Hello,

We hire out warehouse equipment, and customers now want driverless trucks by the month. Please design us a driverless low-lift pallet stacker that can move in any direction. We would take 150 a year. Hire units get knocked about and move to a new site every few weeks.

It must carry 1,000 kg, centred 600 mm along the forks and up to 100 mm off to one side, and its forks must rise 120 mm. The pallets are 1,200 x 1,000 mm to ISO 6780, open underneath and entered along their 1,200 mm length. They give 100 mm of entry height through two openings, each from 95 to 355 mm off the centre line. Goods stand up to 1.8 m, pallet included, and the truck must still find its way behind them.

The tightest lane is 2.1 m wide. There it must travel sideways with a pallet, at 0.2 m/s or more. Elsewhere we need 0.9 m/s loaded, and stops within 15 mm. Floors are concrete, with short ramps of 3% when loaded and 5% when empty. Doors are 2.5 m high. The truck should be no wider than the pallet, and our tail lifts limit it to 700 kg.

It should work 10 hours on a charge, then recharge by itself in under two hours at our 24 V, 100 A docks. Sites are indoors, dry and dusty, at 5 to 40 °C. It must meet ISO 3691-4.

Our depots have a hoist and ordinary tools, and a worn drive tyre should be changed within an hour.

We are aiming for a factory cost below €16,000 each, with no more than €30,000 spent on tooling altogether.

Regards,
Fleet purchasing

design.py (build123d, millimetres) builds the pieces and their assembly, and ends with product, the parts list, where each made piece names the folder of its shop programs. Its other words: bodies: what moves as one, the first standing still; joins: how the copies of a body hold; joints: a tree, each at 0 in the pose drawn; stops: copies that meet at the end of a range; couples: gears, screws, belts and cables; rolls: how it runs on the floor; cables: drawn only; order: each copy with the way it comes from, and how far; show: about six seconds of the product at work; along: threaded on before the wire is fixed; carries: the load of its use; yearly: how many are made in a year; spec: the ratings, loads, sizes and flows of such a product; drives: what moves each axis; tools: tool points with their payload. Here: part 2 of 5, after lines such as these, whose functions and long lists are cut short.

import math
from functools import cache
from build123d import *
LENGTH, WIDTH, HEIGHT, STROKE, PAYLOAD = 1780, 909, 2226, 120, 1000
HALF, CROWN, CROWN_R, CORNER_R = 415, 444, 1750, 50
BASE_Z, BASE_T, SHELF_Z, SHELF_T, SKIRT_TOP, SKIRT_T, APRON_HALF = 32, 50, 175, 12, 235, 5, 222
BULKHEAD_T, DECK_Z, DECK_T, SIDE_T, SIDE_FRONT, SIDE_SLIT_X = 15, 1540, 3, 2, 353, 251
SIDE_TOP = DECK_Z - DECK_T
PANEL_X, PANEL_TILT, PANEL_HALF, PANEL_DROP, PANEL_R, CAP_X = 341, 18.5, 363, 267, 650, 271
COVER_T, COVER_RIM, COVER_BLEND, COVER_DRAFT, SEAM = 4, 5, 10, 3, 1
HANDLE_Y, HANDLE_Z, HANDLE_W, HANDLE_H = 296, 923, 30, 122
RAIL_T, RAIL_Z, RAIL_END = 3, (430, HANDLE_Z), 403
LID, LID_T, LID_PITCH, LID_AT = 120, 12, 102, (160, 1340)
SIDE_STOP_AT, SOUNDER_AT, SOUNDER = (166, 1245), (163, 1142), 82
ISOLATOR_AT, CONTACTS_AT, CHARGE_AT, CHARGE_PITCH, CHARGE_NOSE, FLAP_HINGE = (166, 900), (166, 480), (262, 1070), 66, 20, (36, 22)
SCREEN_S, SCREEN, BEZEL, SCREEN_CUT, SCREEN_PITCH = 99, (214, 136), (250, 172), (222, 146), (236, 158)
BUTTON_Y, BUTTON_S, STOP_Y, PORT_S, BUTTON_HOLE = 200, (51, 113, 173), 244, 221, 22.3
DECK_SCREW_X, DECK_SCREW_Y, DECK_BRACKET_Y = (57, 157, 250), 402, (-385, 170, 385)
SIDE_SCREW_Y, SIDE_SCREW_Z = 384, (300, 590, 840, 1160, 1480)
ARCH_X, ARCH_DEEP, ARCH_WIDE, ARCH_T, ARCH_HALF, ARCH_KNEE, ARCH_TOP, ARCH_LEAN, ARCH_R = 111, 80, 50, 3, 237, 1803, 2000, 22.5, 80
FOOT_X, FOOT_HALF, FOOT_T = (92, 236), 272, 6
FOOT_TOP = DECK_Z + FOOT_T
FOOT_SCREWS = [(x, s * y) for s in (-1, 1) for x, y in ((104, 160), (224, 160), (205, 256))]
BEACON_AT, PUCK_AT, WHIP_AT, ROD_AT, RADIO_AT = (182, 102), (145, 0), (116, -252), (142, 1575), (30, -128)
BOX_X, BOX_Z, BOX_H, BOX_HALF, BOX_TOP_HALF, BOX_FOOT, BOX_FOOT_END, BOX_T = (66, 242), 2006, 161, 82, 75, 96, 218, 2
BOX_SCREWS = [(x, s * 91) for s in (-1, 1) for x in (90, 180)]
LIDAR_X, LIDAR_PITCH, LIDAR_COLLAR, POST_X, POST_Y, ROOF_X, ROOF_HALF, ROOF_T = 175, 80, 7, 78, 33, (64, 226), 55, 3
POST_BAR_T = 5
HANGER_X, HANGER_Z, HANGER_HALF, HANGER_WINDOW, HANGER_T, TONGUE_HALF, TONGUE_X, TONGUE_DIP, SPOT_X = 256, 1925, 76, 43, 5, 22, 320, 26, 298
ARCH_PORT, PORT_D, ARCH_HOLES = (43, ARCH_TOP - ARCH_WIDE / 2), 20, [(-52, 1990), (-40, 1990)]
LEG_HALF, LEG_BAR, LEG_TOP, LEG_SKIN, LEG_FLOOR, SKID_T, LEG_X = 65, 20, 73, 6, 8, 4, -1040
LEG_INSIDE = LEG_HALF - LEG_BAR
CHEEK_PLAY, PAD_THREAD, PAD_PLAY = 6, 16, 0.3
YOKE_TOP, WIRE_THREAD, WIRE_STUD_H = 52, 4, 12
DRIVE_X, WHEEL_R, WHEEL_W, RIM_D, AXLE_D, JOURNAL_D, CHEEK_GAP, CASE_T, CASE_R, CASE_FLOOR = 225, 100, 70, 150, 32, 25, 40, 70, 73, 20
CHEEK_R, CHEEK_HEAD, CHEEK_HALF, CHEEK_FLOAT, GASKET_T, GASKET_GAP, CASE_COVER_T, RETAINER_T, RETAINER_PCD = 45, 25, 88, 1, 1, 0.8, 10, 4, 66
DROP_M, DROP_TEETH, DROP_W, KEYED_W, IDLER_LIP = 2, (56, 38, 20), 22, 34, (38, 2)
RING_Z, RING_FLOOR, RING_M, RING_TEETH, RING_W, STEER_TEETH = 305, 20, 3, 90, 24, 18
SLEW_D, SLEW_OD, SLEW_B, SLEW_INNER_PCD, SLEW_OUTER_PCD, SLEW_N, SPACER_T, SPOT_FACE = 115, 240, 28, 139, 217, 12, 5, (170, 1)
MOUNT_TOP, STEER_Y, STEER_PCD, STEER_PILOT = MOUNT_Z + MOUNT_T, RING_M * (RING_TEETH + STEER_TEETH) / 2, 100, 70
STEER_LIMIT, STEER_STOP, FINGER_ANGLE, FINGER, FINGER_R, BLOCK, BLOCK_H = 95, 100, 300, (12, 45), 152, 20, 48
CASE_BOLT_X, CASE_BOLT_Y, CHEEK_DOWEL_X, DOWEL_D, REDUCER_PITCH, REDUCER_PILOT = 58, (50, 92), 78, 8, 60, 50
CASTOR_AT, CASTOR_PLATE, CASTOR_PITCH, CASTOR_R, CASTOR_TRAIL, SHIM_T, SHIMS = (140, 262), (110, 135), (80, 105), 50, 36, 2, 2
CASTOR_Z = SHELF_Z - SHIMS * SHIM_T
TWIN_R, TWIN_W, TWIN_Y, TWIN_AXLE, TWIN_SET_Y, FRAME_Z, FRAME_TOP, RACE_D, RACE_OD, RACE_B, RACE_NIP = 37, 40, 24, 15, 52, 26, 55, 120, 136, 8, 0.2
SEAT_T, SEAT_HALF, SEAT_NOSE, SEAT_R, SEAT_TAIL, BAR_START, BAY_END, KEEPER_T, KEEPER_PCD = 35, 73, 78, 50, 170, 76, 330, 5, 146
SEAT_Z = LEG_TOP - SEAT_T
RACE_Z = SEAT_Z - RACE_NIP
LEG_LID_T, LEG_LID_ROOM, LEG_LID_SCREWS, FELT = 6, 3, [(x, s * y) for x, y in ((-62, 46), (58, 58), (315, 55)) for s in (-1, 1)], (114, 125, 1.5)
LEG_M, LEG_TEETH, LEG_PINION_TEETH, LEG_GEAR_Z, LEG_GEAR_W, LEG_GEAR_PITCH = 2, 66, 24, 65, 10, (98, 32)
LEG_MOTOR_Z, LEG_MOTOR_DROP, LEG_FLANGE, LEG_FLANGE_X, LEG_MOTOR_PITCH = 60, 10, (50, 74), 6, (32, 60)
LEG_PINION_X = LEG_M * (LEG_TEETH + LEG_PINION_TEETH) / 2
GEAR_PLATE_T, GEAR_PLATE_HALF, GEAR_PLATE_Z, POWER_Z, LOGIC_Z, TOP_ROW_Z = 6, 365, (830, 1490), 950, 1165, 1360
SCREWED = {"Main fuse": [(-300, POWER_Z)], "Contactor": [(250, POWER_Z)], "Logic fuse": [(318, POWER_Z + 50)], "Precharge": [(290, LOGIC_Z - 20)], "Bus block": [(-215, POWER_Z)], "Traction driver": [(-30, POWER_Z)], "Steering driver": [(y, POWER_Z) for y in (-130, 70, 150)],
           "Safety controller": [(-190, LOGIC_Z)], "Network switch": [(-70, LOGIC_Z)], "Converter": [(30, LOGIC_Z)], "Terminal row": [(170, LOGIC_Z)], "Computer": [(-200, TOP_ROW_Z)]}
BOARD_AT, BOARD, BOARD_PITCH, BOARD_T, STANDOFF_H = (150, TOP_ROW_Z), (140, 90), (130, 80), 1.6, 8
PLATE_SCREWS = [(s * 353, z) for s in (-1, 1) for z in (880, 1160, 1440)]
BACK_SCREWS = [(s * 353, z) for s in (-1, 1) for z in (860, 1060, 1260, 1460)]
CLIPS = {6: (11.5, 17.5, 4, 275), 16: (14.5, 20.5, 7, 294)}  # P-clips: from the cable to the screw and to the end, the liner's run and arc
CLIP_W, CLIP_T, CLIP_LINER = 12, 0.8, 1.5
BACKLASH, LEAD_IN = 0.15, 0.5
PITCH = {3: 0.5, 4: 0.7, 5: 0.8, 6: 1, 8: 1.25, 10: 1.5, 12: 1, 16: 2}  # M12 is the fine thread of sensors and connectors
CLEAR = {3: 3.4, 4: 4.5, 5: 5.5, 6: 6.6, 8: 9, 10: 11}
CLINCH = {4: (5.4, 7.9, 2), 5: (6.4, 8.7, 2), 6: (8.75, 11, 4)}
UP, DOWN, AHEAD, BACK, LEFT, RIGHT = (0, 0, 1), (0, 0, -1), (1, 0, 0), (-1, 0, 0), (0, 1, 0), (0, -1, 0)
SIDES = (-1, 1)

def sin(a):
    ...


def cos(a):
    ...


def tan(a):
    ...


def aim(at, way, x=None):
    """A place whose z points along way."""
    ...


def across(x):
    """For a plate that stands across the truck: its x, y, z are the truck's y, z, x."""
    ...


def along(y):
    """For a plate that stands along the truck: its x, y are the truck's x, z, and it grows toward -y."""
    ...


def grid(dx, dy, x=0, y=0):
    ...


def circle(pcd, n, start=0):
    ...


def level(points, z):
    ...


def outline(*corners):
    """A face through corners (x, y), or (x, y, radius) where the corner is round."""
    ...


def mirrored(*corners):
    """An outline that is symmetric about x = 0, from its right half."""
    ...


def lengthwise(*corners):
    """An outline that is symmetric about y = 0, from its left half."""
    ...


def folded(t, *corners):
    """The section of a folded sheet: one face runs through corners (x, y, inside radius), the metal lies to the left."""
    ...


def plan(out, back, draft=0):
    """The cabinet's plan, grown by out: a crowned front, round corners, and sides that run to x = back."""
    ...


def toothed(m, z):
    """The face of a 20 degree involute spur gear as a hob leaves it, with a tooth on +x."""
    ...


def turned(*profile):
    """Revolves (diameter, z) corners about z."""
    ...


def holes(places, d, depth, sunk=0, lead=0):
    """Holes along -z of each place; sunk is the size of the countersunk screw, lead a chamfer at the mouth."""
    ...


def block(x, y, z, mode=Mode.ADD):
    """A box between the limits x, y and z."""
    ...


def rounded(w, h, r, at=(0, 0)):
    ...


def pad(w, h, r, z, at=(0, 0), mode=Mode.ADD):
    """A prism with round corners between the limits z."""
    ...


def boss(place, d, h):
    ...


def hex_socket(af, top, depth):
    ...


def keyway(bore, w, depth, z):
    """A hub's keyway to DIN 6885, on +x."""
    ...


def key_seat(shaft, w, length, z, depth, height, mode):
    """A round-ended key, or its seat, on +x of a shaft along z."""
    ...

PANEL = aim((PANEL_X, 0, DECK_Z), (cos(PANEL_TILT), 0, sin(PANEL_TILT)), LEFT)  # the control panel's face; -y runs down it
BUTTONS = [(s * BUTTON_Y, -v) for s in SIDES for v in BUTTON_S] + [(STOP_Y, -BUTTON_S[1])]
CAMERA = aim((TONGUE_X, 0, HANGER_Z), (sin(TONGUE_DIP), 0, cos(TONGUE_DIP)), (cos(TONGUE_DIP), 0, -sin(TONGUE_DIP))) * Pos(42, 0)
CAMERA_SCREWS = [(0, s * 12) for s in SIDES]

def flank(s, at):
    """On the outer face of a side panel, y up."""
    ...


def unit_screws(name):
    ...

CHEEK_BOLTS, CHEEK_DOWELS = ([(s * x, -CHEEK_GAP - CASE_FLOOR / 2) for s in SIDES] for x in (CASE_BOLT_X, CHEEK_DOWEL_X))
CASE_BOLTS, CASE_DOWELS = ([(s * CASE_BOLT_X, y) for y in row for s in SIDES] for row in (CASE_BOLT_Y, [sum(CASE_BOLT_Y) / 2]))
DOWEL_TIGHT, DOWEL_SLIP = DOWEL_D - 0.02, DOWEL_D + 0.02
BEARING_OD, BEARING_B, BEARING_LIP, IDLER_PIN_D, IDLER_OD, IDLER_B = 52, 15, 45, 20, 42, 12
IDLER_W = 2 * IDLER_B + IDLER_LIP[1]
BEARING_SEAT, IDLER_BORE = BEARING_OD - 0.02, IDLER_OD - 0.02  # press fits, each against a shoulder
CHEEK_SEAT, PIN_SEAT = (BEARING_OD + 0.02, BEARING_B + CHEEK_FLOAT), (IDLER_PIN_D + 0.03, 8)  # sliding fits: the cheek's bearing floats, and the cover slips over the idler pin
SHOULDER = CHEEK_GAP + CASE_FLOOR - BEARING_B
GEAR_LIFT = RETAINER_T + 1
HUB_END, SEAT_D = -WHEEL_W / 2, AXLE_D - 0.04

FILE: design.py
COLLAR, COLLAR_BORE = [(AXLE_D - 1, -SHOULDER), (AXLE_D, 0.5 - SHOULDER), (AXLE_D, 1 - CHEEK_GAP), (42, 1 - CHEEK_GAP), (42, HUB_END)], JOURNAL_D + 0.1


def make_wheel_spacer():
    with BuildPart() as part:
        turned((COLLAR_BORE, -SHOULDER), *COLLAR, (COLLAR_BORE, HUB_END))
    return part.part


def keyed_gear(m, z, w, bore, key, hub=(0, 0), nose=(0, 0)):
    """A spur gear; hub stands below its teeth and nose above, each as (diameter, length)."""
    low, high = -hub[1], w + nose[1]
    extrude(toothed(m, z), w)
    for (d, length), foot in ((hub, low), (nose, w)):
        if length:
            boss((0, 0, foot), d, length)
    holes([(0, 0, high), aim((0, 0, low), DOWN)], bore, high - low, lead=LEAD_IN)
    keyway(bore, *key, (low, high))


WHEEL_GEAR_BORE, PINION_BORE, STEER_BORE = JOURNAL_D + 0.02, 16.02, 20.02
WHEEL_GEAR_KEY, PINION_KEY, STEER_KEY = (8, 3.3), (5, 2.3), (6, 2.8)
WHEEL_GEAR_HUB, WHEEL_GEAR_NOSE, PINION_NOSE, STEER_W = (33, GEAR_LIFT), (46, KEYED_W - DROP_W), (32, KEYED_W - DROP_W), RING_W + 2


def make_wheel_gear():
    with BuildPart() as part:
        keyed_gear(DROP_M, DROP_TEETH[0], DROP_W, WHEEL_GEAR_BORE, WHEEL_GEAR_KEY, WHEEL_GEAR_HUB, WHEEL_GEAR_NOSE)
    return part.part


def make_idler_gear():
    with BuildPart() as part:
        extrude(toothed(DROP_M, DROP_TEETH[1]), IDLER_W)
        holes([(0, 0, IDLER_W), aim((0, 0, 0), DOWN)], IDLER_BORE, IDLER_B, lead=LEAD_IN)
        holes([(0, 0, IDLER_W)], IDLER_LIP[0], IDLER_W)
    return part.part


def make_traction_pinion():
    with BuildPart() as part:
        keyed_gear(DROP_M, DROP_TEETH[2], DROP_W, PINION_BORE, PINION_KEY, nose=PINION_NOSE)
    return part.part


PIN_COLLAR, PIN_END = 26, CASE_T - CASE_FLOOR + PIN_SEAT[1] - 0.5
IDLER_PIN = [(IDLER_PIN_D - 1, -19), (IDLER_PIN_D + 0.03, -18), (IDLER_PIN_D + 0.03, 0), (PIN_COLLAR, 0), (PIN_COLLAR, GEAR_LIFT), (IDLER_PIN_D, GEAR_LIFT), (IDLER_PIN_D, PIN_END - 1), (IDLER_PIN_D - 2, PIN_END)]
SLEEVE_BORE, SLEEVE_L = IDLER_PIN_D + 0.2, CASE_T + GASKET_GAP - CASE_FLOOR - GEAR_LIFT - IDLER_W - 0.3


def make_idler_pin():
    with BuildPart() as part:
        turned((0, IDLER_PIN[0][1]), *IDLER_PIN, (0, IDLER_PIN[-1][1]))
    return part.part


def make_idler_sleeve():
    with BuildPart() as part:
        turned((SLEEVE_BORE, 0), (PIN_COLLAR, 0), (PIN_COLLAR, SLEEVE_L), (SLEEVE_BORE, SLEEVE_L))
    return part.part


RING_TIP, RING_H = RING_M * (RING_TEETH + 2), RING_FLOOR + RING_W
RING_BODY, RING_BORE, RING_RELIEF, RING_SINK = 256, 120, 196, 13
OUTER_CLOCK = 180 / SLEW_N
OUTER_SCREWS = circle(SLEW_OUTER_PCD, SLEW_N, OUTER_CLOCK)
FINGER_WAY, FINGER_HOLE = Rot(0, 0, FINGER_ANGLE) * aim((0, 0, RING_FLOOR / 2), AHEAD), (FINGER[0] - 0.02, 24)


def make_ring_gear():
    with BuildPart() as part:
        turned((RING_BORE, 0), (RING_BODY, 0), (RING_BODY, RING_FLOOR), (RING_RELIEF, RING_FLOOR), (RING_RELIEF, RING_FLOOR - 2), (RING_BORE, RING_FLOOR - 2))
        holes(level(OUTER_SCREWS, RING_FLOOR), 8, RING_FLOOR)
        holes(level(CHEEK_BOLTS, RING_FLOOR - 2), 10, RING_FLOOR)
        holes(level(CASE_BOLTS, RING_FLOOR), CLEAR[10], RING_FLOOR)
        holes(level(CASE_BOLTS, RING_FLOOR), 17.5, RING_SINK)
        holes(level(CASE_DOWELS, RING_FLOOR), DOWEL_SLIP, RING_FLOOR)
        holes(level(CHEEK_DOWELS, RING_FLOOR), DOWEL_TIGHT, RING_FLOOR)
        holes([FINGER_WAY * Pos(0, 0, RING_BODY / 2)], *FINGER_HOLE)
        extrude(Pos(0, 0, RING_FLOOR) * Face(toothed(RING_M, RING_TEETH).outer_wire(), [Wire.make_circle(SLEW_OD / 2)]), RING_W)
        holes([(0, 0, RING_H)], SLEW_OD, LEAD_IN, lead=LEAD_IN)
    return part.part


SPACER = [(SLEW_D - 1, -5), (SLEW_D - 0.03, -4.5), (SLEW_D - 0.03, 0), (164, 0), (164, SPACER_T), (SLEW_D - 0.12, SPACER_T), (SLEW_D - 0.12, SPACER_T + 4.5), (SLEW_D - 1, SPACER_T + 5)]
SPACER_BORE = 106


def make_bearing_spacer():
    with BuildPart() as part:
        turned((SPACER_BORE, SPACER[0][1]), *SPACER, (SPACER_BORE, SPACER[-1][1]))
        holes(level(circle(SLEW_INNER_PCD, SLEW_N), SPACER_T), CLEAR[8], SPACER_T)
    return part.part


def make_steering_pinion():
    with BuildPart() as part:
        keyed_gear(RING_M, STEER_TEETH, STEER_W, STEER_BORE, STEER_KEY)
    return part.part


# ---------------------------------------------------------------- Leg wheel module

RACE_SEAT, RACE_LIP, FRAME_D, TWIN_POCKET, GEAR_WINDOW, MOTOR_SLOT = RACE_OD + 0.08, 131, 126, (78, TWIN_W + 2), (68, 92), (72, 44)
KEEPER_SCREWS, GEAR_ROOM_Z = circle(KEEPER_PCD, 8, 22.5), LEG_GEAR_Z - 1
GEAR_ROOMS = [(0, LEG_M * (LEG_TEETH + 2) + 3), (LEG_PINION_X, LEG_M * (LEG_PINION_TEETH + 2) + 4)]  # x and diameter; packed with grease
FRAME_H, LEG_GEAR_HUB = FRAME_TOP - FRAME_Z, LEG_GEAR_Z - RACE_Z - RACE_B
LEG_GEAR_PILOT, LEG_HEX, LEG_SINK = (RACE_D + 0.1, FRAME_TOP - RACE_Z - RACE_B + 0.3), 12, (17, 3.5)
FRAME = [(FRAME_D - 2, 0), (FRAME_D, 1), (FRAME_D, RACE_Z - FRAME_Z), (RACE_D, RACE_Z - FRAME_Z), (RACE_D, FRAME_H - 0.5), (RACE_D - 1, FRAME_H)]
LEG_DOWELS = [(s * LEG_GEAR_PITCH[0] / 2, 0) for s in SIDES]


def seat_outline():
    slot, half = MOTOR_SLOT[0], MOTOR_SLOT[1] / 2
    return lengthwise((-SEAT_NOSE, SEAT_HALF, SEAT_R), (SEAT_HALF, SEAT_HALF, 3), (SEAT_HALF, LEG_INSIDE, 3), (SEAT_TAIL, LEG_INSIDE, 3), (SEAT_TAIL, half, 3), (slot, half, 3))


def make_leg_seat():
    """Its tail is welded between the leg's bars, and it is bored afterwards; the bearing stands proud of it, for the keeper to clamp."""
    with BuildPart() as part:
        extrude(seat_outline(), SEAT_T)
        holes([(0, 0, SEAT_T)], RACE_LIP, SEAT_T)
        holes([aim((0, 0, 0), DOWN)], RACE_SEAT, RACE_B - RACE_NIP, lead=LEAD_IN)
        for x, d in GEAR_ROOMS:
            holes([(x, 0, SEAT_T)], d, LEG_TOP - GEAR_ROOM_Z)
        pad(*LEG_FLANGE, 6, (LEG_MOTOR_Z - SEAT_Z, SEAT_T), (LEG_PINION_X + LEG_FLANGE_X, 0), Mode.SUBTRACT)
        holes([aim((x, y, 0), DOWN) for x, y in KEEPER_SCREWS], 4, 12)
        holes(level(grid(*LEG_MOTOR_PITCH, LEG_PINION_X + LEG_FLANGE_X), LEG_MOTOR_Z - SEAT_Z), 4, 12)
        holes(level(LEG_LID_SCREWS[:4], SEAT_T), 4, 14)
    return part.part


def lid_blank():
    with BuildPart() as part:
        extrude(lengthwise((-SEAT_NOSE, SEAT_HALF, SEAT_R), (SEAT_HALF, SEAT_HALF, 5), (2 * SEAT_HALF - LEG_HALF, LEG_HALF, 5), (BAY_END, LEG_HALF, 3)), LEG_LID_T)
        holes(level(LEG_LID_SCREWS, LEG_LID_T), CLEAR[4], LEG_LID_T, sunk=4)
    return part.part


def make_leg_lid():
    """It shuts the gears and the motor's bay from above."""
    with BuildPart() as part:
        add(lid_blank())
        for x, d in GEAR_ROOMS:
            holes([aim((x, 0, 0), DOWN)], d, LEG_LID_ROOM)
    return part.part


def make_felt_ring():
    """It wipes the leg gear's face, and keeps what the rollers throw up from the teeth."""
    with BuildPart() as part:
        boss((0, 0, 0), FELT[1], FELT[2])
        holes([(0, 0, FELT[2])], FELT[0], FELT[2])
    return part.part


def make_keeper_ring():
    with BuildPart() as part:
        extrude(lengthwise((-SEAT_NOSE, SEAT_HALF, SEAT_R), (SEAT_HALF, SEAT_HALF, 30)), KEEPER_T)
        holes([(0, 0, KEEPER_T)], RACE_LIP, KEEPER_T)
        holes(level(KEEPER_SCREWS, KEEPER_T), CLEAR[4], KEEPER_T)
    return part.part


def make_wheel_frame():
    with BuildPart() as part:
        turned((0, 0), *FRAME, (0, FRAME_H))
        for s in SIDES:
            pad(*TWIN_POCKET, 5.5, (0, FRAME_H), (0, s * TWIN_Y), Mode.SUBTRACT)
        holes([aim((0, FRAME_D / 2, TWIN_R - FRAME_Z), LEFT)], TWIN_AXLE, FRAME_D)
        holes([(0, TWIN_SET_Y, FRAME_H)], 5, FRAME_H - TWIN_R + FRAME_Z)
        holes(level(grid(*LEG_GEAR_PITCH), FRAME_H), 5, 16)
        holes(level(LEG_DOWELS, FRAME_H), 5.02, 12)
    return part.part


def make_leg_gear():
    """Its hub goes over the wheel frame, stops 0.3 short of it, and so clamps the bearing's inner ring."""
    with BuildPart() as part:
        top = LEG_GEAR_HUB + LEG_GEAR_W
        boss((0, 0, 0), FRAME_D, LEG_GEAR_HUB)
        extrude(Pos(0, 0, LEG_GEAR_HUB) * toothed(LEG_M, LEG_TEETH), LEG_GEAR_W)
        holes([aim((0, 0, 0), DOWN)], *LEG_GEAR_PILOT, lead=LEAD_IN)
        pad(*GEAR_WINDOW, 5.5, (0, top), mode=Mode.SUBTRACT)
        holes(level(grid(*LEG_GEAR_PITCH), top), CLEAR[5], top)
        holes(level(grid(*LEG_GEAR_PITCH), top), 10, 6)
        holes(level(LEG_DOWELS, top), 4.98, top)
    return part.part


def make_leg_pinion():
    with BuildPart() as part:
        extrude(toothed(LEG_M, LEG_PINION_TEETH), LEG_GEAR_W)
        holes([(0, 0, LEG_GEAR_W)], *LEG_SINK)
        hex_socket(LEG_HEX + 0.05, LEG_GEAR_W, LEG_GEAR_W)
    return part.part


TWIN_PIN = [(TWIN_AXLE - 2, -59), (TWIN_AXLE - 0.02, -58), (TWIN_AXLE - 0.02, 58), (TWIN_AXLE - 2, 59)]


def make_twin_axle():
    with BuildPart() as part:
        turned((0, TWIN_PIN[0][1]), *TWIN_PIN, (0, TWIN_PIN[-1][1]))
    return part.part


# ---------------------------------------------------------------- Cabinet

def behind_panel(depth, z):
    """x at height z of the plane that lies depth behind the control panel's face."""
    return PANEL_X + (DECK_Z - z) * tan(PANEL_TILT) - depth / cos(PANEL_TILT)


def kink(depth, x):
    """The height at which that plane reaches x."""
    return DECK_Z - (x - behind_panel(depth, DECK_Z)) / tan(PANEL_TILT)


CAP_SCREW_X = 300


def make_side_panel(s=1):
    """In the truck's frame; flanged at the back, the front and the top."""
    with BuildPart() as part:
        foot, knee, r = SKIRT_TOP + SEAM, kink(COVER_RIM + SEAM, SIDE_FRONT), SIDE_T
        zone = SIDE_T + r
        section = folded(SIDE_T, (SIDE_FRONT, HALF - 24), (SIDE_FRONT, HALF, r), (0, HALF, r), (0, HALF - 44))
        extrude(Pos(0, 0, foot) * (section if s > 0 else section.mirror(Plane.XZ)), knee - 4 - foot, dir=UP)
        peak = outline((zone, knee - 4), (SIDE_FRONT - zone, knee - 4), (SIDE_FRONT - zone, kink(COVER_RIM + SEAM, SIDE_FRONT - zone)), (behind_panel(COVER_RIM + SEAM, SIDE_TOP - zone), SIDE_TOP - zone), (zone, SIDE_TOP - zone))
        extrude(along(s * HALF) * peak, SIDE_T, dir=(0, -s, 0))
        lip = folded(SIDE_T, (HALF, SIDE_TOP - zone - 2), (HALF, SIDE_TOP, r), (HALF - 26, SIDE_TOP))
        extrude(across(zone + 2) * (lip if s > 0 else lip.mirror(Plane.YZ)), 320, dir=AHEAD)
        back = folded(SIDE_T, (zone + 2, HALF), (0, HALF, r), (0, HALF - 44))
        extrude(Pos(0, 0, knee - 4) * (back if s > 0 else back.mirror(Plane.XZ)), SIDE_TOP - zone - knee + 4, dir=UP)
        holes([aim((SIDE_T, s * SIDE_SCREW_Y, z), AHEAD) for z in SIDE_SCREW_Z], CLEAR[6], SIDE_T)
        holes([(x, s * DECK_SCREW_Y, SIDE_TOP) for x in (*DECK_SCREW_X, CAP_SCREW_X)], CLINCH[4][0], SIDE_T)
        holes([aim((SIDE_FRONT, s * RAIL_END, z), AHEAD) for z in RAIL_Z], CLINCH[4][0], SIDE_T)
        holes([flank(s, SIDE_STOP_AT)], BUTTON_HOLE, SIDE_T)
        block((SIDE_SLIT_X - 1, SIDE_SLIT_X + 1), (s * (HALF - zone - 1), s * HALF), (SIDE_TOP - 8, SIDE_TOP), Mode.SUBTRACT)
        if s < 0:  # service socket under its lid, and the sounder
            holes([flank(s, LID_AT) * Pos(p) for p in grid(LID_PITCH, LID_PITCH)], CLINCH[4][0], SIDE_T)
            holes([flank(s, LID_AT)], 60, SIDE_T)
            holes([flank(s, at) * Pos(i * d, 0) for i in SIDES for at, d in ((LID_AT, 40), (SOUNDER_AT, 30))], CLEAR[4], SIDE_T)
            holes([flank(s, SOUNDER_AT)], 14, SIDE_T)
        else:  # isolator, charging socket and dock contacts
            holes([flank(s, CHARGE_AT)], 60, SIDE_T)
            holes([flank(s, CHARGE_AT) * Pos(p) for p in grid(CHARGE_PITCH, CHARGE_PITCH)], CLEAR[4], SIDE_T)
            holes([flank(s, ISOLATOR_AT)], BUTTON_HOLE, SIDE_T)
            holes([flank(s, CONTACTS_AT)], 36, SIDE_T)
            holes([flank(s, CONTACTS_AT) * Pos(p) for p in grid(130, 60)], CLEAR[5], SIDE_T)
    return part.part


def make_right_side_panel():
    return make_side_panel(-1)


def make_back_panel():
    with BuildPart() as part:
        pad(2 * GEAR_PLATE_HALF + 10, GEAR_PLATE_Z[1] - GEAR_PLATE_Z[0], 8, (0, 1.5), (0, sum(GEAR_PLATE_Z) / 2))
        holes(level(BACK_SCREWS, 1.5), CLEAR[5], 1.5)
        with BuildSketch():
            for z in (900, 1420):  # vents
                with Locations((0, z)), GridLocations(30, 0, 17, 1):
                    SlotOverall(60, 6, rotation=90)
        extrude(amount=1.5, mode=Mode.SUBTRACT)
    return part.part


def panel_shape(grow=0):
    """The control panel's outline on its own face: upright sides, and a bowed foot."""
    with BuildSketch() as shape:
        with Locations((0, PANEL_R - PANEL_DROP)):
            Circle(PANEL_R + grow)
        Rectangle(2 * (PANEL_HALF + grow), 2 * PANEL_DROP + 40, mode=Mode.INTERSECT)
        fillet([v for v in shape.vertices() if v.Y < 0 and abs(v.X) > PANEL_HALF / 2], 70 + grow)
    return shape.sketch


def make_deck():
    """The deck and the control panel, one folded sheet, in the truck's frame."""
    with BuildPart() as part:
        foot = (PANEL * Pos(0, -PANEL_DROP - 5)).position
        extrude(Plane.XZ * folded(DECK_T, (foot.X, foot.Z), (PANEL_X, DECK_Z, 3), (-BULKHEAD_T, DECK_Z)), PANEL_HALF, both=True)
        extrude(PANEL * (mirrored((HALF, -PANEL_DROP - 20), (HALF, -20)) - panel_shape()), 2 * DECK_T, both=True, mode=Mode.SUBTRACT)
        block((-BULKHEAD_T, CAP_X), (-HALF, HALF), (SIDE_TOP, DECK_Z))
        holes([PANEL * Pos(p) for p in BUTTONS + [(0, -PORT_S)]], BUTTON_HOLE, DECK_T)
        holes([PANEL * Pos(p) for p in grid(*SCREEN_PITCH, 0, -SCREEN_S)], CLEAR[4], DECK_T)
        extrude(PANEL * mirrored((SCREEN_CUT[0] / 2, -SCREEN_S - SCREEN_CUT[1] / 2, 3), (SCREEN_CUT[0] / 2, SCREEN_CUT[1] / 2 - SCREEN_S, 3)), -DECK_T, mode=Mode.SUBTRACT)
        pad(76, 2 * ARCH_HALF - 10, 8, (SIDE_TOP, DECK_Z), (158, 0), Mode.SUBTRACT)  # cable way under the arch
        holes([(x, s * DECK_SCREW_Y, DECK_Z) for x in DECK_SCREW_X for s in SIDES] + [(RADIO_AT[0], RADIO_AT[1] + s * 50, DECK_Z) for s in SIDES], CLEAR[4], DECK_T)
        holes([(-BULKHEAD_T / 2, y + s * 14, DECK_Z) for y in DECK_BRACKET_Y for s in SIDES], CLEAR[5], DECK_T)
        holes(level(FOOT_SCREWS, DECK_Z), CLINCH[6][0], DECK_T)
        holes([(*RADIO_AT, DECK_Z)], 30, DECK_T)
        holes([(*WHIP_AT, DECK_Z)], 14, DECK_T)
    return part.part


def make_corner_cap():
    with BuildPart() as part:
        x = (CAP_X + SEAM, behind_panel(COVER_RIM + SEAM, DECK_Z))
        w = HALF - PANEL_HALF - SEAM
        pad(x[1] - x[0], w, 1, (0, DECK_T), (sum(x) / 2 - CAP_SCREW_X, HALF - w / 2 - DECK_SCREW_Y))
        holes([(0, 0, DECK_T)], CLEAR[4], DECK_T)
    return part.part


def make_deck_bracket():
    with BuildPart() as part:
        extrude(Plane.XZ * folded(2, (-12, 16), (-12, 0, 2), (12, 0)), 24, both=True)
        holes([(0, s * 14, 2) for s in SIDES], CLEAR[5], 2)
    return part.part


def cover_body(wall, below=0, beyond=0):
    """The cover's outer form, or with wall the room in it: the plan drawn upward, and cut by the control panel's slope."""
    with BuildPart() as body:
        back, z0, z1 = 300, SKIRT_TOP + SEAM - below, DECK_Z + beyond
        extrude(Pos(0, 0, z0) * plan(-wall, back, COVER_DRAFT), z1 + 60 - z0)
        split(bisect_by=Plane(PANEL).offset(-wall), keep=Keep.BOTTOM)
        slope = max(body.faces().filter_by(Plane(PANEL)), key=lambda f: f.area)
        fillet([e for e in slope.edges() if e.center().X > back + 25 or abs(e.center().Y) > PANEL_HALF], COVER_BLEND - wall)
    return body.part


def cover_rim():
    """What is left of the formed sheet after trimming, seen from the side."""
    return outline((SIDE_FRONT + SEAM, SKIRT_TOP), (2 * CROWN, SKIRT_TOP), (2 * CROWN, DECK_Z), (behind_panel(COVER_RIM, DECK_Z), DECK_Z), (SIDE_FRONT + SEAM, kink(COVER_RIM, SIDE_FRONT + SEAM)))


def cover_window():
    """The opening round the control panel, seen from the front."""
    with BuildSketch() as shape:
        drop = PANEL_DROP * cos(PANEL_TILT) + DECK_T * sin(PANEL_TILT)
        r = PANEL_R / cos(PANEL_TILT)
        with Locations((0, DECK_Z - drop + r)):
            Circle(r + SEAM)
        with Locations((0, DECK_Z - 130)):
            Rectangle(2 * (PANEL_HALF + SEAM), 340, mode=Mode.INTERSECT)
        fillet([v for v in shape.vertices() if v.Y < DECK_Z and abs(v.X) > PANEL_HALF / 2], 66)
    return shape.sketch


def make_cover():
    """In the truck's frame."""
    outer, room, window = cover_body(0), cover_body(COVER_T, below=10), cover_window()
    with BuildPart() as part:
        add(outer)
        add(room, mode=Mode.SUBTRACT)
        extrude(Plane.XZ * cover_rim(), 2 * HALF, both=True, mode=Mode.INTERSECT)
        extrude(across(CAP_X) * window, CROWN, mode=Mode.SUBTRACT)
        with BuildSketch(Plane.YZ.offset(SIDE_FRONT)):
            with Locations(*[(s * HANDLE_Y, HANDLE_Z) for s in SIDES]):
                RectangleRounded(HANDLE_W, HANDLE_H, 10)
        extrude(amount=CROWN, mode=Mode.SUBTRACT)
    return part.part


RAIL_FACE, CUP_WALL, CUP_FLOOR, CUP_FLANGE, CUP_DRAFT = SIDE_FRONT + RAIL_T, 3, 4, 30, 1
CROWN_AXIS = aim((-HANDLE_Y, 0, CROWN - CROWN_R - RAIL_FACE), LEFT, DOWN)  # seen from a fitting that stands on a rail at y = HANDLE_Y


def to_cover():
    """Trims a fitting to the cover's inside."""
    with Locations(CROWN_AXIS):
        Cylinder(CROWN_R - COVER_T, 4 * HANDLE_H, mode=Mode.INTERSECT)


def glue_flange(w, h):
    pad(w, h, 12, (30, 80))
    with Locations(CROWN_AXIS):
        Cylinder(CROWN_R - COVER_T - CUP_WALL, 4 * HANDLE_H, mode=Mode.SUBTRACT)


def cup_room(wall=0):
    """The room for the fingers, or with wall the cup's outside."""
    floor = 0 if wall else CUP_FLOOR
    with BuildPart() as room:
        extrude(Pos(0, 0, 70) * rounded(HANDLE_W + 2 * wall, HANDLE_H + 2 * wall, 10 + wall), 70 - floor, dir=DOWN, taper=CUP_DRAFT)
        fillet(room.edges().group_by(Axis.Z)[0], 2 + wall)
    return room.part


def make_handle_cup():
    outside, room = cup_room(CUP_WALL), cup_room()
    with BuildPart() as part:
        glue_flange(HANDLE_W + CUP_FLANGE, HANDLE_H + CUP_FLANGE)
        add(outside)
        to_cover()
        add(room, mode=Mode.SUBTRACT)
        holes([(0, 0, CUP_FLOOR)], CLEAR[5], CUP_FLOOR)
    return part.part


def make_cover_peg():
    with BuildPart() as part:
        glue_flange(50, 50)
        boss((0, 0, 0), 20, 80)
        to_cover()
        turned((0, -10), (6, -10), (9.7, -6), (9.7, 0), (0, 0))
    return part.part


def make_cover_rail(hole=CLINCH[5][0]):
    with BuildPart() as part:
        extrude(Plane.YZ * folded(RAIL_T, (22, -18), (22, RAIL_T, 3), (-22, RAIL_T, 3), (-22, -18)), HALF - 30, both=True)
        block((-RAIL_END - 7, RAIL_END + 7), (-14, 14), (0, RAIL_T))
        holes([(s * RAIL_END, 0, RAIL_T) for s in SIDES], CLEAR[4], RAIL_T)
        holes([(s * HANDLE_Y, 0, RAIL_T) for s in SIDES], hole, RAIL_T)
    return part.part


def make_peg_rail():
    return make_cover_rail(10.2)


def make_socket_lid():
    with BuildPart() as part:
        pad(LID, LID, 3, (0, LID_T))
        pad(LID - 26, LID - 26, 8, (0, LID_T - 4), mode=Mode.SUBTRACT)
        holes(level(grid(LID_PITCH, LID_PITCH), LID_T), CLEAR[4], LID_T)
        holes(level(grid(LID_PITCH, LID_PITCH), LID_T), 8, 5)
    return part.part


def make_gear_plate():
    with BuildPart() as part:
        t = GEAR_PLATE_T
        pad(2 * GEAR_PLATE_HALF, GEAR_PLATE_Z[1] - GEAR_PLATE_Z[0], 8, (0, t), (0, sum(GEAR_PLATE_Z) / 2))
        holes(level(PLATE_SCREWS, t), CLEAR[6], t)
        holes(level([p for name in SCREWED for p in unit_screws(name)], t), 5, t)
        holes(level(grid(*BOARD_PITCH, *BOARD_AT), t), 3, t)
        for z in (1068, 1262):  # air ways
            pad(400, 24, 10, (0, t), (0, z), Mode.SUBTRACT)
    return part.part


def make_output_board():
    with BuildPart() as part:
        pad(*BOARD, 3, (0, BOARD_T))
        holes(level(grid(*BOARD_PITCH), BOARD_T), 3.2, BOARD_T)
    return part.part


# ---------------------------------------------------------------- Arch and sensor head

def arch_line(inset, radius, knee):
    """Half of a line that runs round the arch, inset from its outside."""
    y, top = ARCH_HALF - inset, ARCH_TOP - FOOT_TOP - inset
    bend = ARCH_KNEE - FOOT_TOP - inset * tan(ARCH_LEAN / 2)
    return [(y, 0), (y, bend, knee), (y - (top - bend) * tan(ARCH_LEAN), top, radius)]


def arch_strip(inset):
    half = arch_line(inset, ARCH_R - inset - ARCH_T, ARCH_T)
    extrude(folded(ARCH_T, *half, *[(-c[0], *c[1:]) for c in half[::-1]]), ARCH_DEEP - 2 * ARCH_T)


def make_arch_face():
    with BuildPart() as part:
        extrude(mirrored(*arch_line(0, ARCH_R, 2 * ARCH_T)), ARCH_T)
        extrude(mirrored(*arch_line(ARCH_WIDE, ARCH_R - ARCH_WIDE, ARCH_T)), ARCH_T, mode=Mode.SUBTRACT)
    return part.part


def make_arch_front():
    with BuildPart() as part:
        add(make_arch_face())
        holes([(ARCH_PORT[0], ARCH_PORT[1] - FOOT_TOP, ARCH_T)], PORT_D, ARCH_T)
        holes([(y, z - FOOT_TOP, ARCH_T) for y, z in ARCH_HOLES], CLEAR[4], ARCH_T)
    return part.part


def make_arch_outer():
    with BuildPart() as part:
        arch_strip(0)
        holes([aim((0, ARCH_TOP - FOOT_TOP, ARCH_DEEP / 2 - ARCH_T), LEFT)], 44, ARCH_T)
        holes([aim((s * ARCH_HALF, ROD_AT[1] - FOOT_TOP, ROD_AT[0] - ARCH_X - ARCH_T), (s, 0, 0)) for s in SIDES], CLINCH[6][0], ARCH_T)
    return part.part


def make_arch_inner():
    with BuildPart() as part:
        arch_strip(ARCH_WIDE - ARCH_T)
    return part.part

def make_arch_foot():
    with BuildPart() as part:
        pad(FOOT_X[1] - FOOT_X[0], 2 * FOOT_HALF, 6, (0, FOOT_T), (sum(FOOT_X) / 2, 0))
        for s in SIDES:  # cable ways
            pad(ARCH_DEEP - 18, ARCH_WIDE - 18, 6, (0, FOOT_T), (ARCH_X + ARCH_DEEP / 2, s * (ARCH_HALF - ARCH_WIDE / 2)), Mode.SUBTRACT)
        holes(level(FOOT_SCREWS, FOOT_T), CLEAR[6], FOOT_T)
        holes([(*WHIP_AT, FOOT_T)], 6, FOOT_T)
        holes(level([BEACON_AT, PUCK_AT], FOOT_T), 12, FOOT_T)
    return part.part


def make_head_plate():
    with BuildPart() as part:
        t = BOX_Z - ARCH_TOP
        half = [(BOX_X[0] - 4, BOX_FOOT + 2, 4), (BOX_FOOT_END, BOX_FOOT + 2, 4), (BOX_FOOT_END, BOX_HALF, 3), (BOX_X[1], BOX_HALF, 2)]
        extrude(outline(*half, *[(x, -y, r) for x, y, r in half[::-1]]), t)
        holes([(ARCH_X + ARCH_DEEP / 2, 0, t)], 44, t)
        holes(level(BOX_SCREWS, t), 4, t)
    return part.part


def make_lidar_hood():
    with BuildPart() as part:
        half = [(BOX_FOOT + 2, BOX_T), (BOX_HALF, BOX_T, 2), (BOX_TOP_HALF, BOX_H, 2)]
        extrude(across(BOX_X[0] + BOX_T) * folded(BOX_T, *half, *[(-c[0], *c[1:]) for c in half[::-1]]), BOX_X[1] - BOX_X[0] - 2 * BOX_T)
        for s in SIDES:
            block((BOX_FOOT_END, BOX_X[1]), (s * (BOX_HALF - 6), s * 2 * BOX_HALF), (0, 8), Mode.SUBTRACT)
            wall = Plane((0, s * BOX_HALF, BOX_T), x_dir=AHEAD, z_dir=(0, -(BOX_H - BOX_T), s * (BOX_TOP_HALF - BOX_HALF)))
            with BuildSketch(wall):
                with Locations((152, 90)), GridLocations(30, 0, 5, 1):
                    SlotOverall(48, 9, rotation=106)
            extrude(amount=2 * BOX_T, both=True, mode=Mode.SUBTRACT)
        holes([(LIDAR_X, 0, BOX_H)], 80, BOX_T)
        holes(level(grid(LIDAR_PITCH, LIDAR_PITCH, LIDAR_X), BOX_H), CLEAR[4], BOX_T)
        holes([(POST_X, s * POST_Y, BOX_H) for s in SIDES], CLEAR[4], BOX_T)
        holes(level(BOX_SCREWS, BOX_T), CLEAR[4], BOX_T)
    return part.part


def make_lidar_end():
    with BuildPart() as part:
        extrude(mirrored((BOX_HALF, 0), (BOX_TOP_HALF, BOX_H, 4)), BOX_T)
        with BuildSketch():
            with Locations((0, 91)), GridLocations(29, 0, 4, 1):
                SlotOverall(48, 8, rotation=90)
        extrude(amount=BOX_T, mode=Mode.SUBTRACT)
    return part.part


POST_H, POST_D, POST_TAP = HEIGHT - ROOF_T - BOX_Z - BOX_H, 10, 12


def make_roof_post():
    with BuildPart() as part:
        turned((0, 0), (POST_D - 1, 0), (POST_D, 0.5), (POST_D, POST_H - 0.5), (POST_D - 1, POST_H), (0, POST_H))
        holes([(0, 0, POST_H), aim((0, 0, 0), DOWN)], 4, POST_TAP)
    return part.part


def make_post_bar():
    with BuildPart() as part:
        block((BOX_X[0] + BOX_T, POST_X + 16), (-60, 60), (0, POST_BAR_T))
        holes([(POST_X, s * POST_Y, POST_BAR_T) for s in SIDES], CLEAR[4], POST_BAR_T)
    return part.part


def make_lidar_roof():
    with BuildPart() as part:
        pad(ROOF_X[1] - ROOF_X[0], 2 * ROOF_HALF, 8, (0, ROOF_T), (sum(ROOF_X) / 2, 0))
        holes([(POST_X, s * POST_Y, ROOF_T) for s in SIDES], CLEAR[4], ROOF_T, sunk=4)
    return part.part


def make_sensor_hanger():
    """In the truck's frame."""
    with BuildPart() as part:
        t, x = HANGER_T, HANGER_X - HANGER_T
        tip, heel = (CAMERA * Pos(10, 0)).position, x - 36
        extrude(Plane.XZ * folded(t, (heel, ARCH_TOP - t), (x, ARCH_TOP - t, t), (x, HANGER_Z, t), (TONGUE_X, HANGER_Z, t), (tip.X, tip.Z)), HANGER_HALF, both=True)
        half = [(heel, HANGER_WINDOW), (heel, HANGER_HALF), (SPOT_X - 16, HANGER_HALF, 8), (TONGUE_X - 8, TONGUE_HALF, 5), (tip.X + t, TONGUE_HALF)]
        extrude(outline(*half, *[(c[0], -c[1], *c[2:]) for c in half[::-1]], (HANGER_X + 11, -HANGER_WINDOW, 4), (HANGER_X + 11, HANGER_WINDOW, 4)), ARCH_TOP, mode=Mode.INTERSECT)
        holes([aim((HANGER_X, s * 60, z), AHEAD) for s in SIDES for z in (1962, 1982)], CLEAR[4], t)  # set below the bend
        holes([(SPOT_X, 0, HANGER_Z + t)], CLEAR[6], t)
        holes([CAMERA * Pos(*p, t) for p in CAMERA_SCREWS], CLEAR[4], t)
    return part.part


# ---------------------------------------------------------------- Standard parts

@cache
def make_screw(name):
    standard, d, length = SCREWS[name][:3]
    with BuildPart() as part:
        tip = [(0, -length), (d - PITCH[d], -length), (d, PITCH[d] / 2 - length)]
        key = {3: 2, 4: 2.5, 5: 3, 6: 4, 8: 5, 10: 6}[d]
        if standard == "ISO4762":
            head = {3: 5.5, 4: 7, 5: 8.5, 6: 10, 8: 13, 10: 16}[d]
            turned(*tip, (d, 0), (head, 0), (head, 0.9 * d), (head - 0.2 * d, d), (0, d))
            hex_socket({3: 2.5, 4: 3, 5: 4, 6: 5, 8: 6, 10: 8}[d], d, 0.55 * d)
        elif standard == "ISO7380":
            head = {3: 5.7, 4: 7.6, 5: 9.5, 6: 10.5, 8: 14, 10: 17.5}[d]
            turned(*tip, (d, 0), (head, 0), (head, 0.08 * d), (0.7 * head, 0.55 * d, 0.4 * d), (0, 0.55 * d))
            hex_socket(key, 0.55 * d, 0.35 * d)
        elif standard == "ISO10642":
            turned(*tip, (d, -0.62 * d), (2.24 * d, 0), (0, 0))
            hex_socket(key, 0, 0.4 * d)
        else:
            turned(*tip, (d, 0), (0, 0))
            hex_socket(d / 2, 0, 0.5 * d)
    return part.part


@cache
def make_ring(bore, outside, width, edge=0):
    with BuildPart() as part:
        turned((bore, 0), (outside, 0, edge), (outside, width, edge), (bore, width))
    return part.part


CIRCLIPS = {25: (1.2, 4.4, 3, 2, 4, 23.9, 4.2)}  # DIN 471


def make_circlip(shaft):
    thick, lug, back, hole, wide, groove, gap = CIRCLIPS[shaft]
    inner, eye = groove / 2, gap / 2 + wide / 2
    with BuildPart() as ring:
        with BuildSketch() as flat:
            with Locations((0, 0.2 * back)):
                Circle(inner + 0.8 * back)
            with Locations((-eye, -0.6 * inner), (eye, -0.6 * inner)):
                Rectangle(wide, inner + lug, align=(Align.CENTER, Align.MAX))
            Circle(inner + lug, mode=Mode.INTERSECT)
            Circle(inner, mode=Mode.SUBTRACT)
            Rectangle(gap, inner + 2 * lug, align=(Align.CENTER, Align.MAX), mode=Mode.SUBTRACT)
            fillet(flat.vertices(), 0.15 * back)
            down = math.sqrt((inner + lug - hole) ** 2 - eye ** 2)
            with Locations((-eye, -down), (eye, -down)):
                Circle(hole / 2, mode=Mode.SUBTRACT)
        extrude(amount=thick)
    return ring.part


@cache
def make_clinch_nut(d):
    shank, body, high = CLINCH[d]
    with BuildPart() as part:
        turned((d, -0.9), (shank, -0.9), (shank, 0), (body, 0), (body, high), (d, high))
    return part.part


def make_key(shaft, w, length, z, depth):  # DIN 6885 A
    with BuildPart() as part:
        key_seat(shaft, w, length, z, depth, depth + 3, Mode.ADD)
    return part.part


def make_dowel(d, length, pull=0):
    """pull is the thread that draws it out again."""
    with BuildPart() as part:
        turned((0, 0), (0.8 * d, 0), (d, 0.1 * d), (d, length - 0.1 * d), (0.8 * d, length), (0, length))
        if pull:
            holes([aim((0, 0, 0), DOWN)], pull, 2 * pull)
    return part.part


def make_lock_nut():
    with BuildPart() as part:
        turned((PAD_THREAD, 0), (24, 0), (27.8, 1.5), (27.8, 6.5), (24, 8), (PAD_THREAD, 8))
        with BuildSketch():
            RegularPolygon(12, 6, major_radius=False)
        extrude(amount=8, mode=Mode.INTERSECT)
    return part.part


def make_grommet(hole, bore, wall):
    """It snaps into a hole in a wall below z = 0."""
    with BuildPart() as part:
        flange, barb = 1.25 * hole, 1.1 * hole
        turned((bore, 2, 0.4), (flange, 2, 0.8), (flange, 0, 0.8), (hole, 0), (hole, -wall), (barb, -wall, 0.4), (hole - 1, -wall - 2.5), (bore, -wall - 2.5, 0.4))
    return part.part


def make_clip_band(d):
    screw, end = CLIPS[d][:2]
    r, b = d / 2 + CLIP_LINER + CLIP_T / 2, 1.5 + CLIP_T / 2  # to the middle of the band: the loop, and the upper leg's bend
    centre, leg = r + CLIP_T / 2, 1.5 * CLIP_T + 0.2
    fall = math.degrees(math.asin((centre - leg - b) / (r + b)))
    knee = (r + b) * cos(fall)
    with BuildPart() as band:
        with BuildLine(Plane.XZ) as path:
            Line((end, CLIP_T / 2), (0, CLIP_T / 2))
            CenterArc((0, centre), r, -90, -270 - fall)
            CenterArc((knee, leg + b), b, 180 - fall, 90 + fall)
            Line((knee, leg), (end, leg))
        with BuildSketch(Plane((end, 0, CLIP_T / 2), x_dir=LEFT, z_dir=BACK)):
            Rectangle(CLIP_W, CLIP_T)
        sweep(path=path.line)
        holes([(screw, 0, 5)], 5.3, 10)
        fillet(band.edges().filter_by(Axis.Z).group_by(Axis.X)[-1], 0.4 * CLIP_W)
    return band.part


def make_clip_liner(d):
    with BuildPart() as liner:
        with BuildSketch(Plane.YZ) as channel:
            with Locations((0, (CLIP_T + CLIP_LINER - 0.8) / 2)):
                Rectangle(CLIP_W + 2.4, CLIP_T + CLIP_LINER + 0.8)
            with Locations((0, CLIP_T / 2)):
                Rectangle(CLIP_W + 0.1, CLIP_T + 0.1, mode=Mode.SUBTRACT)
            with Locations((0, -0.5)):
                Rectangle(CLIP_W - 4, 1.2, mode=Mode.SUBTRACT)
        extrude(amount=CLIPS[d][2])
        revolve(channel.sketch, axis=Axis((0, 0, d / 2 + CLIP_LINER + CLIP_T), LEFT), revolution_arc=CLIPS[d][3])
        split(bisect_by=Plane.XY)
    return liner.part


def make_board_spacer():
    with BuildPart() as part:
        with BuildSketch():
            RegularPolygon(2.75, 6, major_radius=False)
        extrude(amount=STANDOFF_H)
        boss((0, 0, -6), 3, 6)
        holes([(0, 0, STANDOFF_H)], 3, 6)
    return part.part


def make_wire_stud():
    with BuildPart() as part:
        with BuildSketch():
            RegularPolygon(3.5, 6, major_radius=False)
        extrude(amount=4)
        boss((0, 0, 0), 3, WIRE_STUD_H)
        boss((0, 0, -8), WIRE_THREAD, 8)
    return part.part


# ---------------------------------------------------------------- Bought units: running gear

def make_wheel_centre():
    with BuildPart() as part:
        turned((AXLE_D, 0), (56, 0), (60, 25, 4), (RIM_D - 20, 25, 4), (RIM_D - 16, 0), (RIM_D, 0), (RIM_D, WHEEL_W), (RIM_D - 16, WHEEL_W), (RIM_D - 20, WHEEL_W - 25, 4), (60, WHEEL_W - 25, 4), (56, WHEEL_W), (AXLE_D, WHEEL_W))
        keyway(AXLE_D, 10, 3.3, (0, WHEEL_W))
        holes(level(circle(96, 6, 30), WHEEL_W), 22, WHEEL_W)
    return part.part


def make_shaft_seal():
    with BuildPart() as part:
        turned((BEARING_LIP + 0.06, 0), (BEARING_LIP + 0.06, 4), (BEARING_LIP - 3, 4), (BEARING_LIP - 3, 1.2), (AXLE_D + 4, 1.2), (AXLE_D + 2.5, 3.8), (AXLE_D, 3), (AXLE_D + 2, 0))
    return part.part


def race(pitch, width, roller):
    """The V track of a crossed roller bearing."""
    return [(pitch, width / 2 + roller), (pitch + 2 * roller, width / 2), (pitch, width / 2 - roller)]


def make_slewing_outer():
    with BuildPart() as part:
        turned((178.5, 0), (SLEW_OD - 2, 0), (SLEW_OD, 1), (SLEW_OD, SLEW_B - 1), (SLEW_OD - 2, SLEW_B), (178.5, SLEW_B), *race(178.5, SLEW_B, 8))
        holes(level(circle(SLEW_OUTER_PCD, SLEW_N), SLEW_B), CLEAR[8], SLEW_B)
        holes(level(circle(SLEW_OUTER_PCD, SLEW_N), SLEW_B), 14, 8.6)
    return part.part


def make_slewing_inner():
    with BuildPart() as part:
        turned((178, 0), (SLEW_D + 2, 0), (SLEW_D, 1), (SLEW_D, SLEW_B - 1), (SLEW_D + 2, SLEW_B), (178, SLEW_B), *race(178, SLEW_B, 8))
        holes(level(circle(SLEW_INNER_PCD, SLEW_N), SLEW_B), 8, SLEW_B)
    return part.part


def make_leg_bearing(ring, pitch):
    with BuildPart() as part:
        turned((pitch, 0), (ring, 0), (ring, RACE_B), (pitch, RACE_B), *race(pitch, RACE_B, 1.6))
    return part.part


def output_shaft(collar, inside, shoulder, d, length, key, tap):
    """A reducer's output along z, with its key and tapped end."""
    with BuildPart() as part:
        turned((0, inside), (collar, inside), (collar, shoulder), (d, shoulder), (d, shoulder + length - 1), (d - 1, shoulder + length - 0.5), (0, shoulder + length - 0.5))
        key_seat(d, key, length - 3, shoulder + length / 2, 0.6 * key, key - 0.1, Mode.ADD)
        holes([(0, 0, shoulder + length - 0.5)], tap, 2.5 * tap)
    return part.part


def make_leg_output():
    with BuildPart() as part:
        shoulder, length = LEG_GEAR_Z - LEG_MOTOR_Z, LEG_GEAR_W - LEG_SINK[1] - 0.3
        boss((0, 0, -20), 16, 20 + shoulder)
        with BuildSketch(Plane.XY.offset(shoulder)):
            RegularPolygon(LEG_HEX / 2, 6, major_radius=False)
        extrude(amount=length)
        chamfer(part.faces().sort_by(Axis.Z)[-1].edges(), LEAD_IN)
        holes([(0, 0, shoulder + length)], 5, 11)
    return part.part


def make_traction_reducer():
    with BuildPart() as part:
        pad(80, 80, 5, (-78, 0))
        boss((0, 0, 0), REDUCER_PILOT - 0.04, 4)
        holes([(0, 0, 4)], 22.1, 34.1)
        holes(level(grid(REDUCER_PITCH, REDUCER_PITCH), 0), 6, 14)
    return part.part


def make_motor_stage(size, corner, length, plug=0):
    with BuildPart() as part:
        pad(size, size, corner, (0, length))
        chamfer(part.edges().group_by(Axis.Z)[-1], 1)
        if plug:
            for s in SIDES:
                boss((0, s * size / 4, length), plug, 8)
    return part.part


def make_steering_reducer():
    with BuildPart() as part:
        pad(90, 90, 6, (-10, 0))
        turned((0, -85), (76, -85), (80, -81), (80, 0), (STEER_PILOT - 0.04, 0), (STEER_PILOT - 0.04, 4), (0, 4))
        holes([(0, 0, 4)], 25.1, 34.1)
        holes(level(circle(STEER_PCD, 4, 45), 0), CLEAR[6], 10)
    return part.part


LEG_STAGES = (30, 80, 160)  # from the output's axis to the planetary stage, the motor and the encoder


def make_leg_reducer():
    with BuildPart() as part:
        pad(LEG_FLANGE[0] - 0.1, LEG_FLANGE[1] - 0.1, 6, (0, 4), (LEG_FLANGE_X, 0))
        pad(LEG_STAGES[0] + 24, 40, 4, (-LEG_MOTOR_DROP - 20, 0), (LEG_STAGES[0] / 2 - 4, 0))
        extrude(across(LEG_STAGES[0]) * rounded(40, 40, 7, (0, -LEG_MOTOR_DROP)), LEG_STAGES[1] - LEG_STAGES[0])
        holes([(0, 0, 4)], 16.1, 24.1)
        holes(level(grid(*LEG_MOTOR_PITCH, LEG_FLANGE_X), 4), CLEAR[4], 4)
    return part.part


def make_castor_mount():
    with BuildPart() as part:
        pad(*CASTOR_PLATE, 14, (-6, 0))
        turned((0, -6), (56, -6), (56, -16), (16, -16), (16, -26.2), (26, -26.2), (26, -30), (0, -30))
        holes(level(grid(*CASTOR_PITCH), 0), CLEAR[10], 6)
    return part.part


CASTOR_AXLE = (-CASTOR_TRAIL, 0, CASTOR_R - CASTOR_Z)


def make_castor_fork():
    """The swivel fork, its trailing arms, and the two springs between them with their preload nuts."""
    x, _, z = CASTOR_AXLE
    with BuildPart() as part:
        extrude(Pos(0, 0, -26) * outline((26, -27, 20), (26, 27, 20), (-62, 27, 6), (-62, -27, 6)), 9.8)
        holes([(0, 0, -16)], 16.2, 10)
        for s in SIDES:
            extrude(along(s * 27) * outline((-20, -26), (22, -26), (36, -104, 10), (12, -104, 10)), 4, dir=(0, -s, 0))
            extrude(along(s * 23) * outline((32, -82, 8), (32, -102, 8), (x, z - 14, 10), (x - 18, z - 8, 8), (x - 18, z + 22), (x + 4, z + 26)), 4, dir=(0, -s, 0))
            block((x - 18, x + 4), (s * 19, s * 41), (z + 20, z + 26))
            block((x - 18, x + 4), (s * 23, s * 41), (-26, -20))
            boss((x - 7, s * 31, z + 26), 9, -z - 52)
            for k in range(9):
                with Locations((x - 7, s * 31, z + 30 + 7.5 * k)):
                    Cylinder(9, 3.2)
            with BuildSketch(Plane.XY.offset(-20)):
                with Locations((x - 7, s * 31)):
                    RegularPolygon(6.5, 6, major_radius=False)
            extrude(amount=6)
        boss(aim((x, -27, z), LEFT), 15, 54)
    return part.part


def make_castor_wheel():
    with BuildPart() as part:
        turned((15.1, -18.8), (34, -18.8), (34, -12), (76, -12), (76, -17), (2 * CASTOR_R, -17, 5), (2 * CASTOR_R, 17, 5), (76, 17), (76, 12), (34, 12), (34, 18.8), (15.1, 18.8))
    return part.part


HYDRAULIC_CYLINDER_BORE = 40  # bore
HYDRAULIC_CYLINDER_ROD = 25  # rod diameter
HYDRAULIC_CYLINDER_CLOSED = 325  # from pin to pin, closed
HYDRAULIC_CYLINDER_TUBE = 50  # tube's outside diameter
HYDRAULIC_CYLINDER_PIN = 20  # pin diameter
HYDRAULIC_CYLINDER_EYE = 40  # eye's or fork's outside diameter
HYDRAULIC_CYLINDER_EYE_W = 25  # width of the eye or fork, along the pin
HYDRAULIC_CYLINDER_SLOT = 0  # gap in the fork (0 = an eye)
HYDRAULIC_CYLINDER_NECK = 24.0  # from a pin to the shoulder behind it
HYDRAULIC_CYLINDER_BASE = 18  # thickness of the base
HYDRAULIC_CYLINDER_PISTON = 32  # length of the piston
HYDRAULIC_CYLINDER_GLAND = 65.0  # length of the gland that guides the rod
HYDRAULIC_CYLINDER_PORT = 13.2  # port thread's outside diameter


def hydraulic_cylinder_helper(x, way):
    with BuildPart() as end:  # an eye, or a fork when SLOT isn't 0
        with Locations(Location((x, 0, 0), (90, 0, 0))):
            Cylinder(HYDRAULIC_CYLINDER_EYE / 2, HYDRAULIC_CYLINDER_EYE_W)
        with Locations((x + way * HYDRAULIC_CYLINDER_NECK / 2, 0, 0)):
            Box(HYDRAULIC_CYLINDER_NECK, HYDRAULIC_CYLINDER_EYE_W, HYDRAULIC_CYLINDER_EYE * 0.8)
        with Locations(Location((x, 0, 0), (90, 0, 0))):
            Cylinder(HYDRAULIC_CYLINDER_PIN / 2 + 0.1, HYDRAULIC_CYLINDER_EYE_W, mode=Mode.SUBTRACT)
        if HYDRAULIC_CYLINDER_SLOT:
            with Locations((x, 0, 0)):
                Box(HYDRAULIC_CYLINDER_EYE + 3, HYDRAULIC_CYLINDER_SLOT, HYDRAULIC_CYLINDER_EYE + 3, mode=Mode.SUBTRACT)
    return end.part


def make_hydraulic_cylinder_barrel():
    front = HYDRAULIC_CYLINDER_CLOSED - HYDRAULIC_CYLINDER_NECK - 12
    with BuildPart() as barrel:
        with Locations(Location(((HYDRAULIC_CYLINDER_NECK + front) / 2, 0, 0), (0, 90, 0))):
            Cylinder(HYDRAULIC_CYLINDER_TUBE / 2, front - HYDRAULIC_CYLINDER_NECK)
        chamfer(barrel.edges().filter_by(GeomType.CIRCLE), 2)
        with BuildSketch(Plane.YZ.offset(front - 10)):
            Circle(HYDRAULIC_CYLINDER_TUBE / 2)
            Circle(HYDRAULIC_CYLINDER_TUBE / 2 - 1, mode=Mode.SUBTRACT)
        extrude(amount=1.5, mode=Mode.SUBTRACT)  # the joint of the screwed gland
        for x in (HYDRAULIC_CYLINDER_NECK + HYDRAULIC_CYLINDER_BASE + 4, front - HYDRAULIC_CYLINDER_GLAND):  # oil ports
            with Locations((x, 0, HYDRAULIC_CYLINDER_TUBE / 4 + 5)):
                Cylinder(HYDRAULIC_CYLINDER_PORT / 2 + 4, HYDRAULIC_CYLINDER_TUBE / 2 + 10)
            with Locations((x, 0, HYDRAULIC_CYLINDER_TUBE / 2 + 4)):
                Cylinder(HYDRAULIC_CYLINDER_PORT / 2, 12, mode=Mode.SUBTRACT)
        with Locations(Location(((HYDRAULIC_CYLINDER_NECK + HYDRAULIC_CYLINDER_BASE + front - HYDRAULIC_CYLINDER_GLAND) / 2, 0, 0), (0, 90, 0))):
            Cylinder(HYDRAULIC_CYLINDER_BORE / 2, front - HYDRAULIC_CYLINDER_GLAND - HYDRAULIC_CYLINDER_NECK - HYDRAULIC_CYLINDER_BASE, mode=Mode.SUBTRACT)
        with Locations(Location((front - HYDRAULIC_CYLINDER_GLAND / 2, 0, 0), (0, 90, 0))):
            Cylinder(HYDRAULIC_CYLINDER_ROD / 2 + 0.05, HYDRAULIC_CYLINDER_GLAND + 2, mode=Mode.SUBTRACT)
        add(hydraulic_cylinder_helper(0, 1))
    return barrel.part


def make_hydraulic_cylinder_rod():
    tail = HYDRAULIC_CYLINDER_NECK + HYDRAULIC_CYLINDER_BASE
    with BuildPart() as rod:
        with Locations(Location((tail + HYDRAULIC_CYLINDER_PISTON / 2, 0, 0), (0, 90, 0))):
            Cylinder(HYDRAULIC_CYLINDER_BORE / 2 - 0.05, HYDRAULIC_CYLINDER_PISTON)
        with Locations(Location(((tail + HYDRAULIC_CYLINDER_CLOSED - HYDRAULIC_CYLINDER_NECK + 2) / 2, 0, 0), (0, 90, 0))):
            Cylinder(HYDRAULIC_CYLINDER_ROD / 2, HYDRAULIC_CYLINDER_CLOSED - HYDRAULIC_CYLINDER_NECK + 2 - tail)
        add(hydraulic_cylinder_helper(HYDRAULIC_CYLINDER_CLOSED, -1))
    return rod.part


RAM_PORTS = [(46, 0, 35), (224, 0, 35)]  # G1/4


def make_fitting(thread, shank, d, length, hexagon=0):
    """A round part that screws in along -z."""
    with BuildPart() as part:
        turned((0, -shank), (thread - 1, -shank), (thread, 0.5 - shank), (thread, 0), (d, 0), (d, length, min(d / 4, length / 4, 3)), (0, length))
        if hexagon:
            with BuildSketch():
                RegularPolygon(hexagon / 2, 6, major_radius=False)
            extrude(amount=min(length / 2, 9))
    return part.part


MANIFOLD_H, PUMP_X, PUMP_PITCH, RELAY_OUT, GAUGE_PORT = 70, 65, 94, 85, aim((-55, 0, 100), BACK)
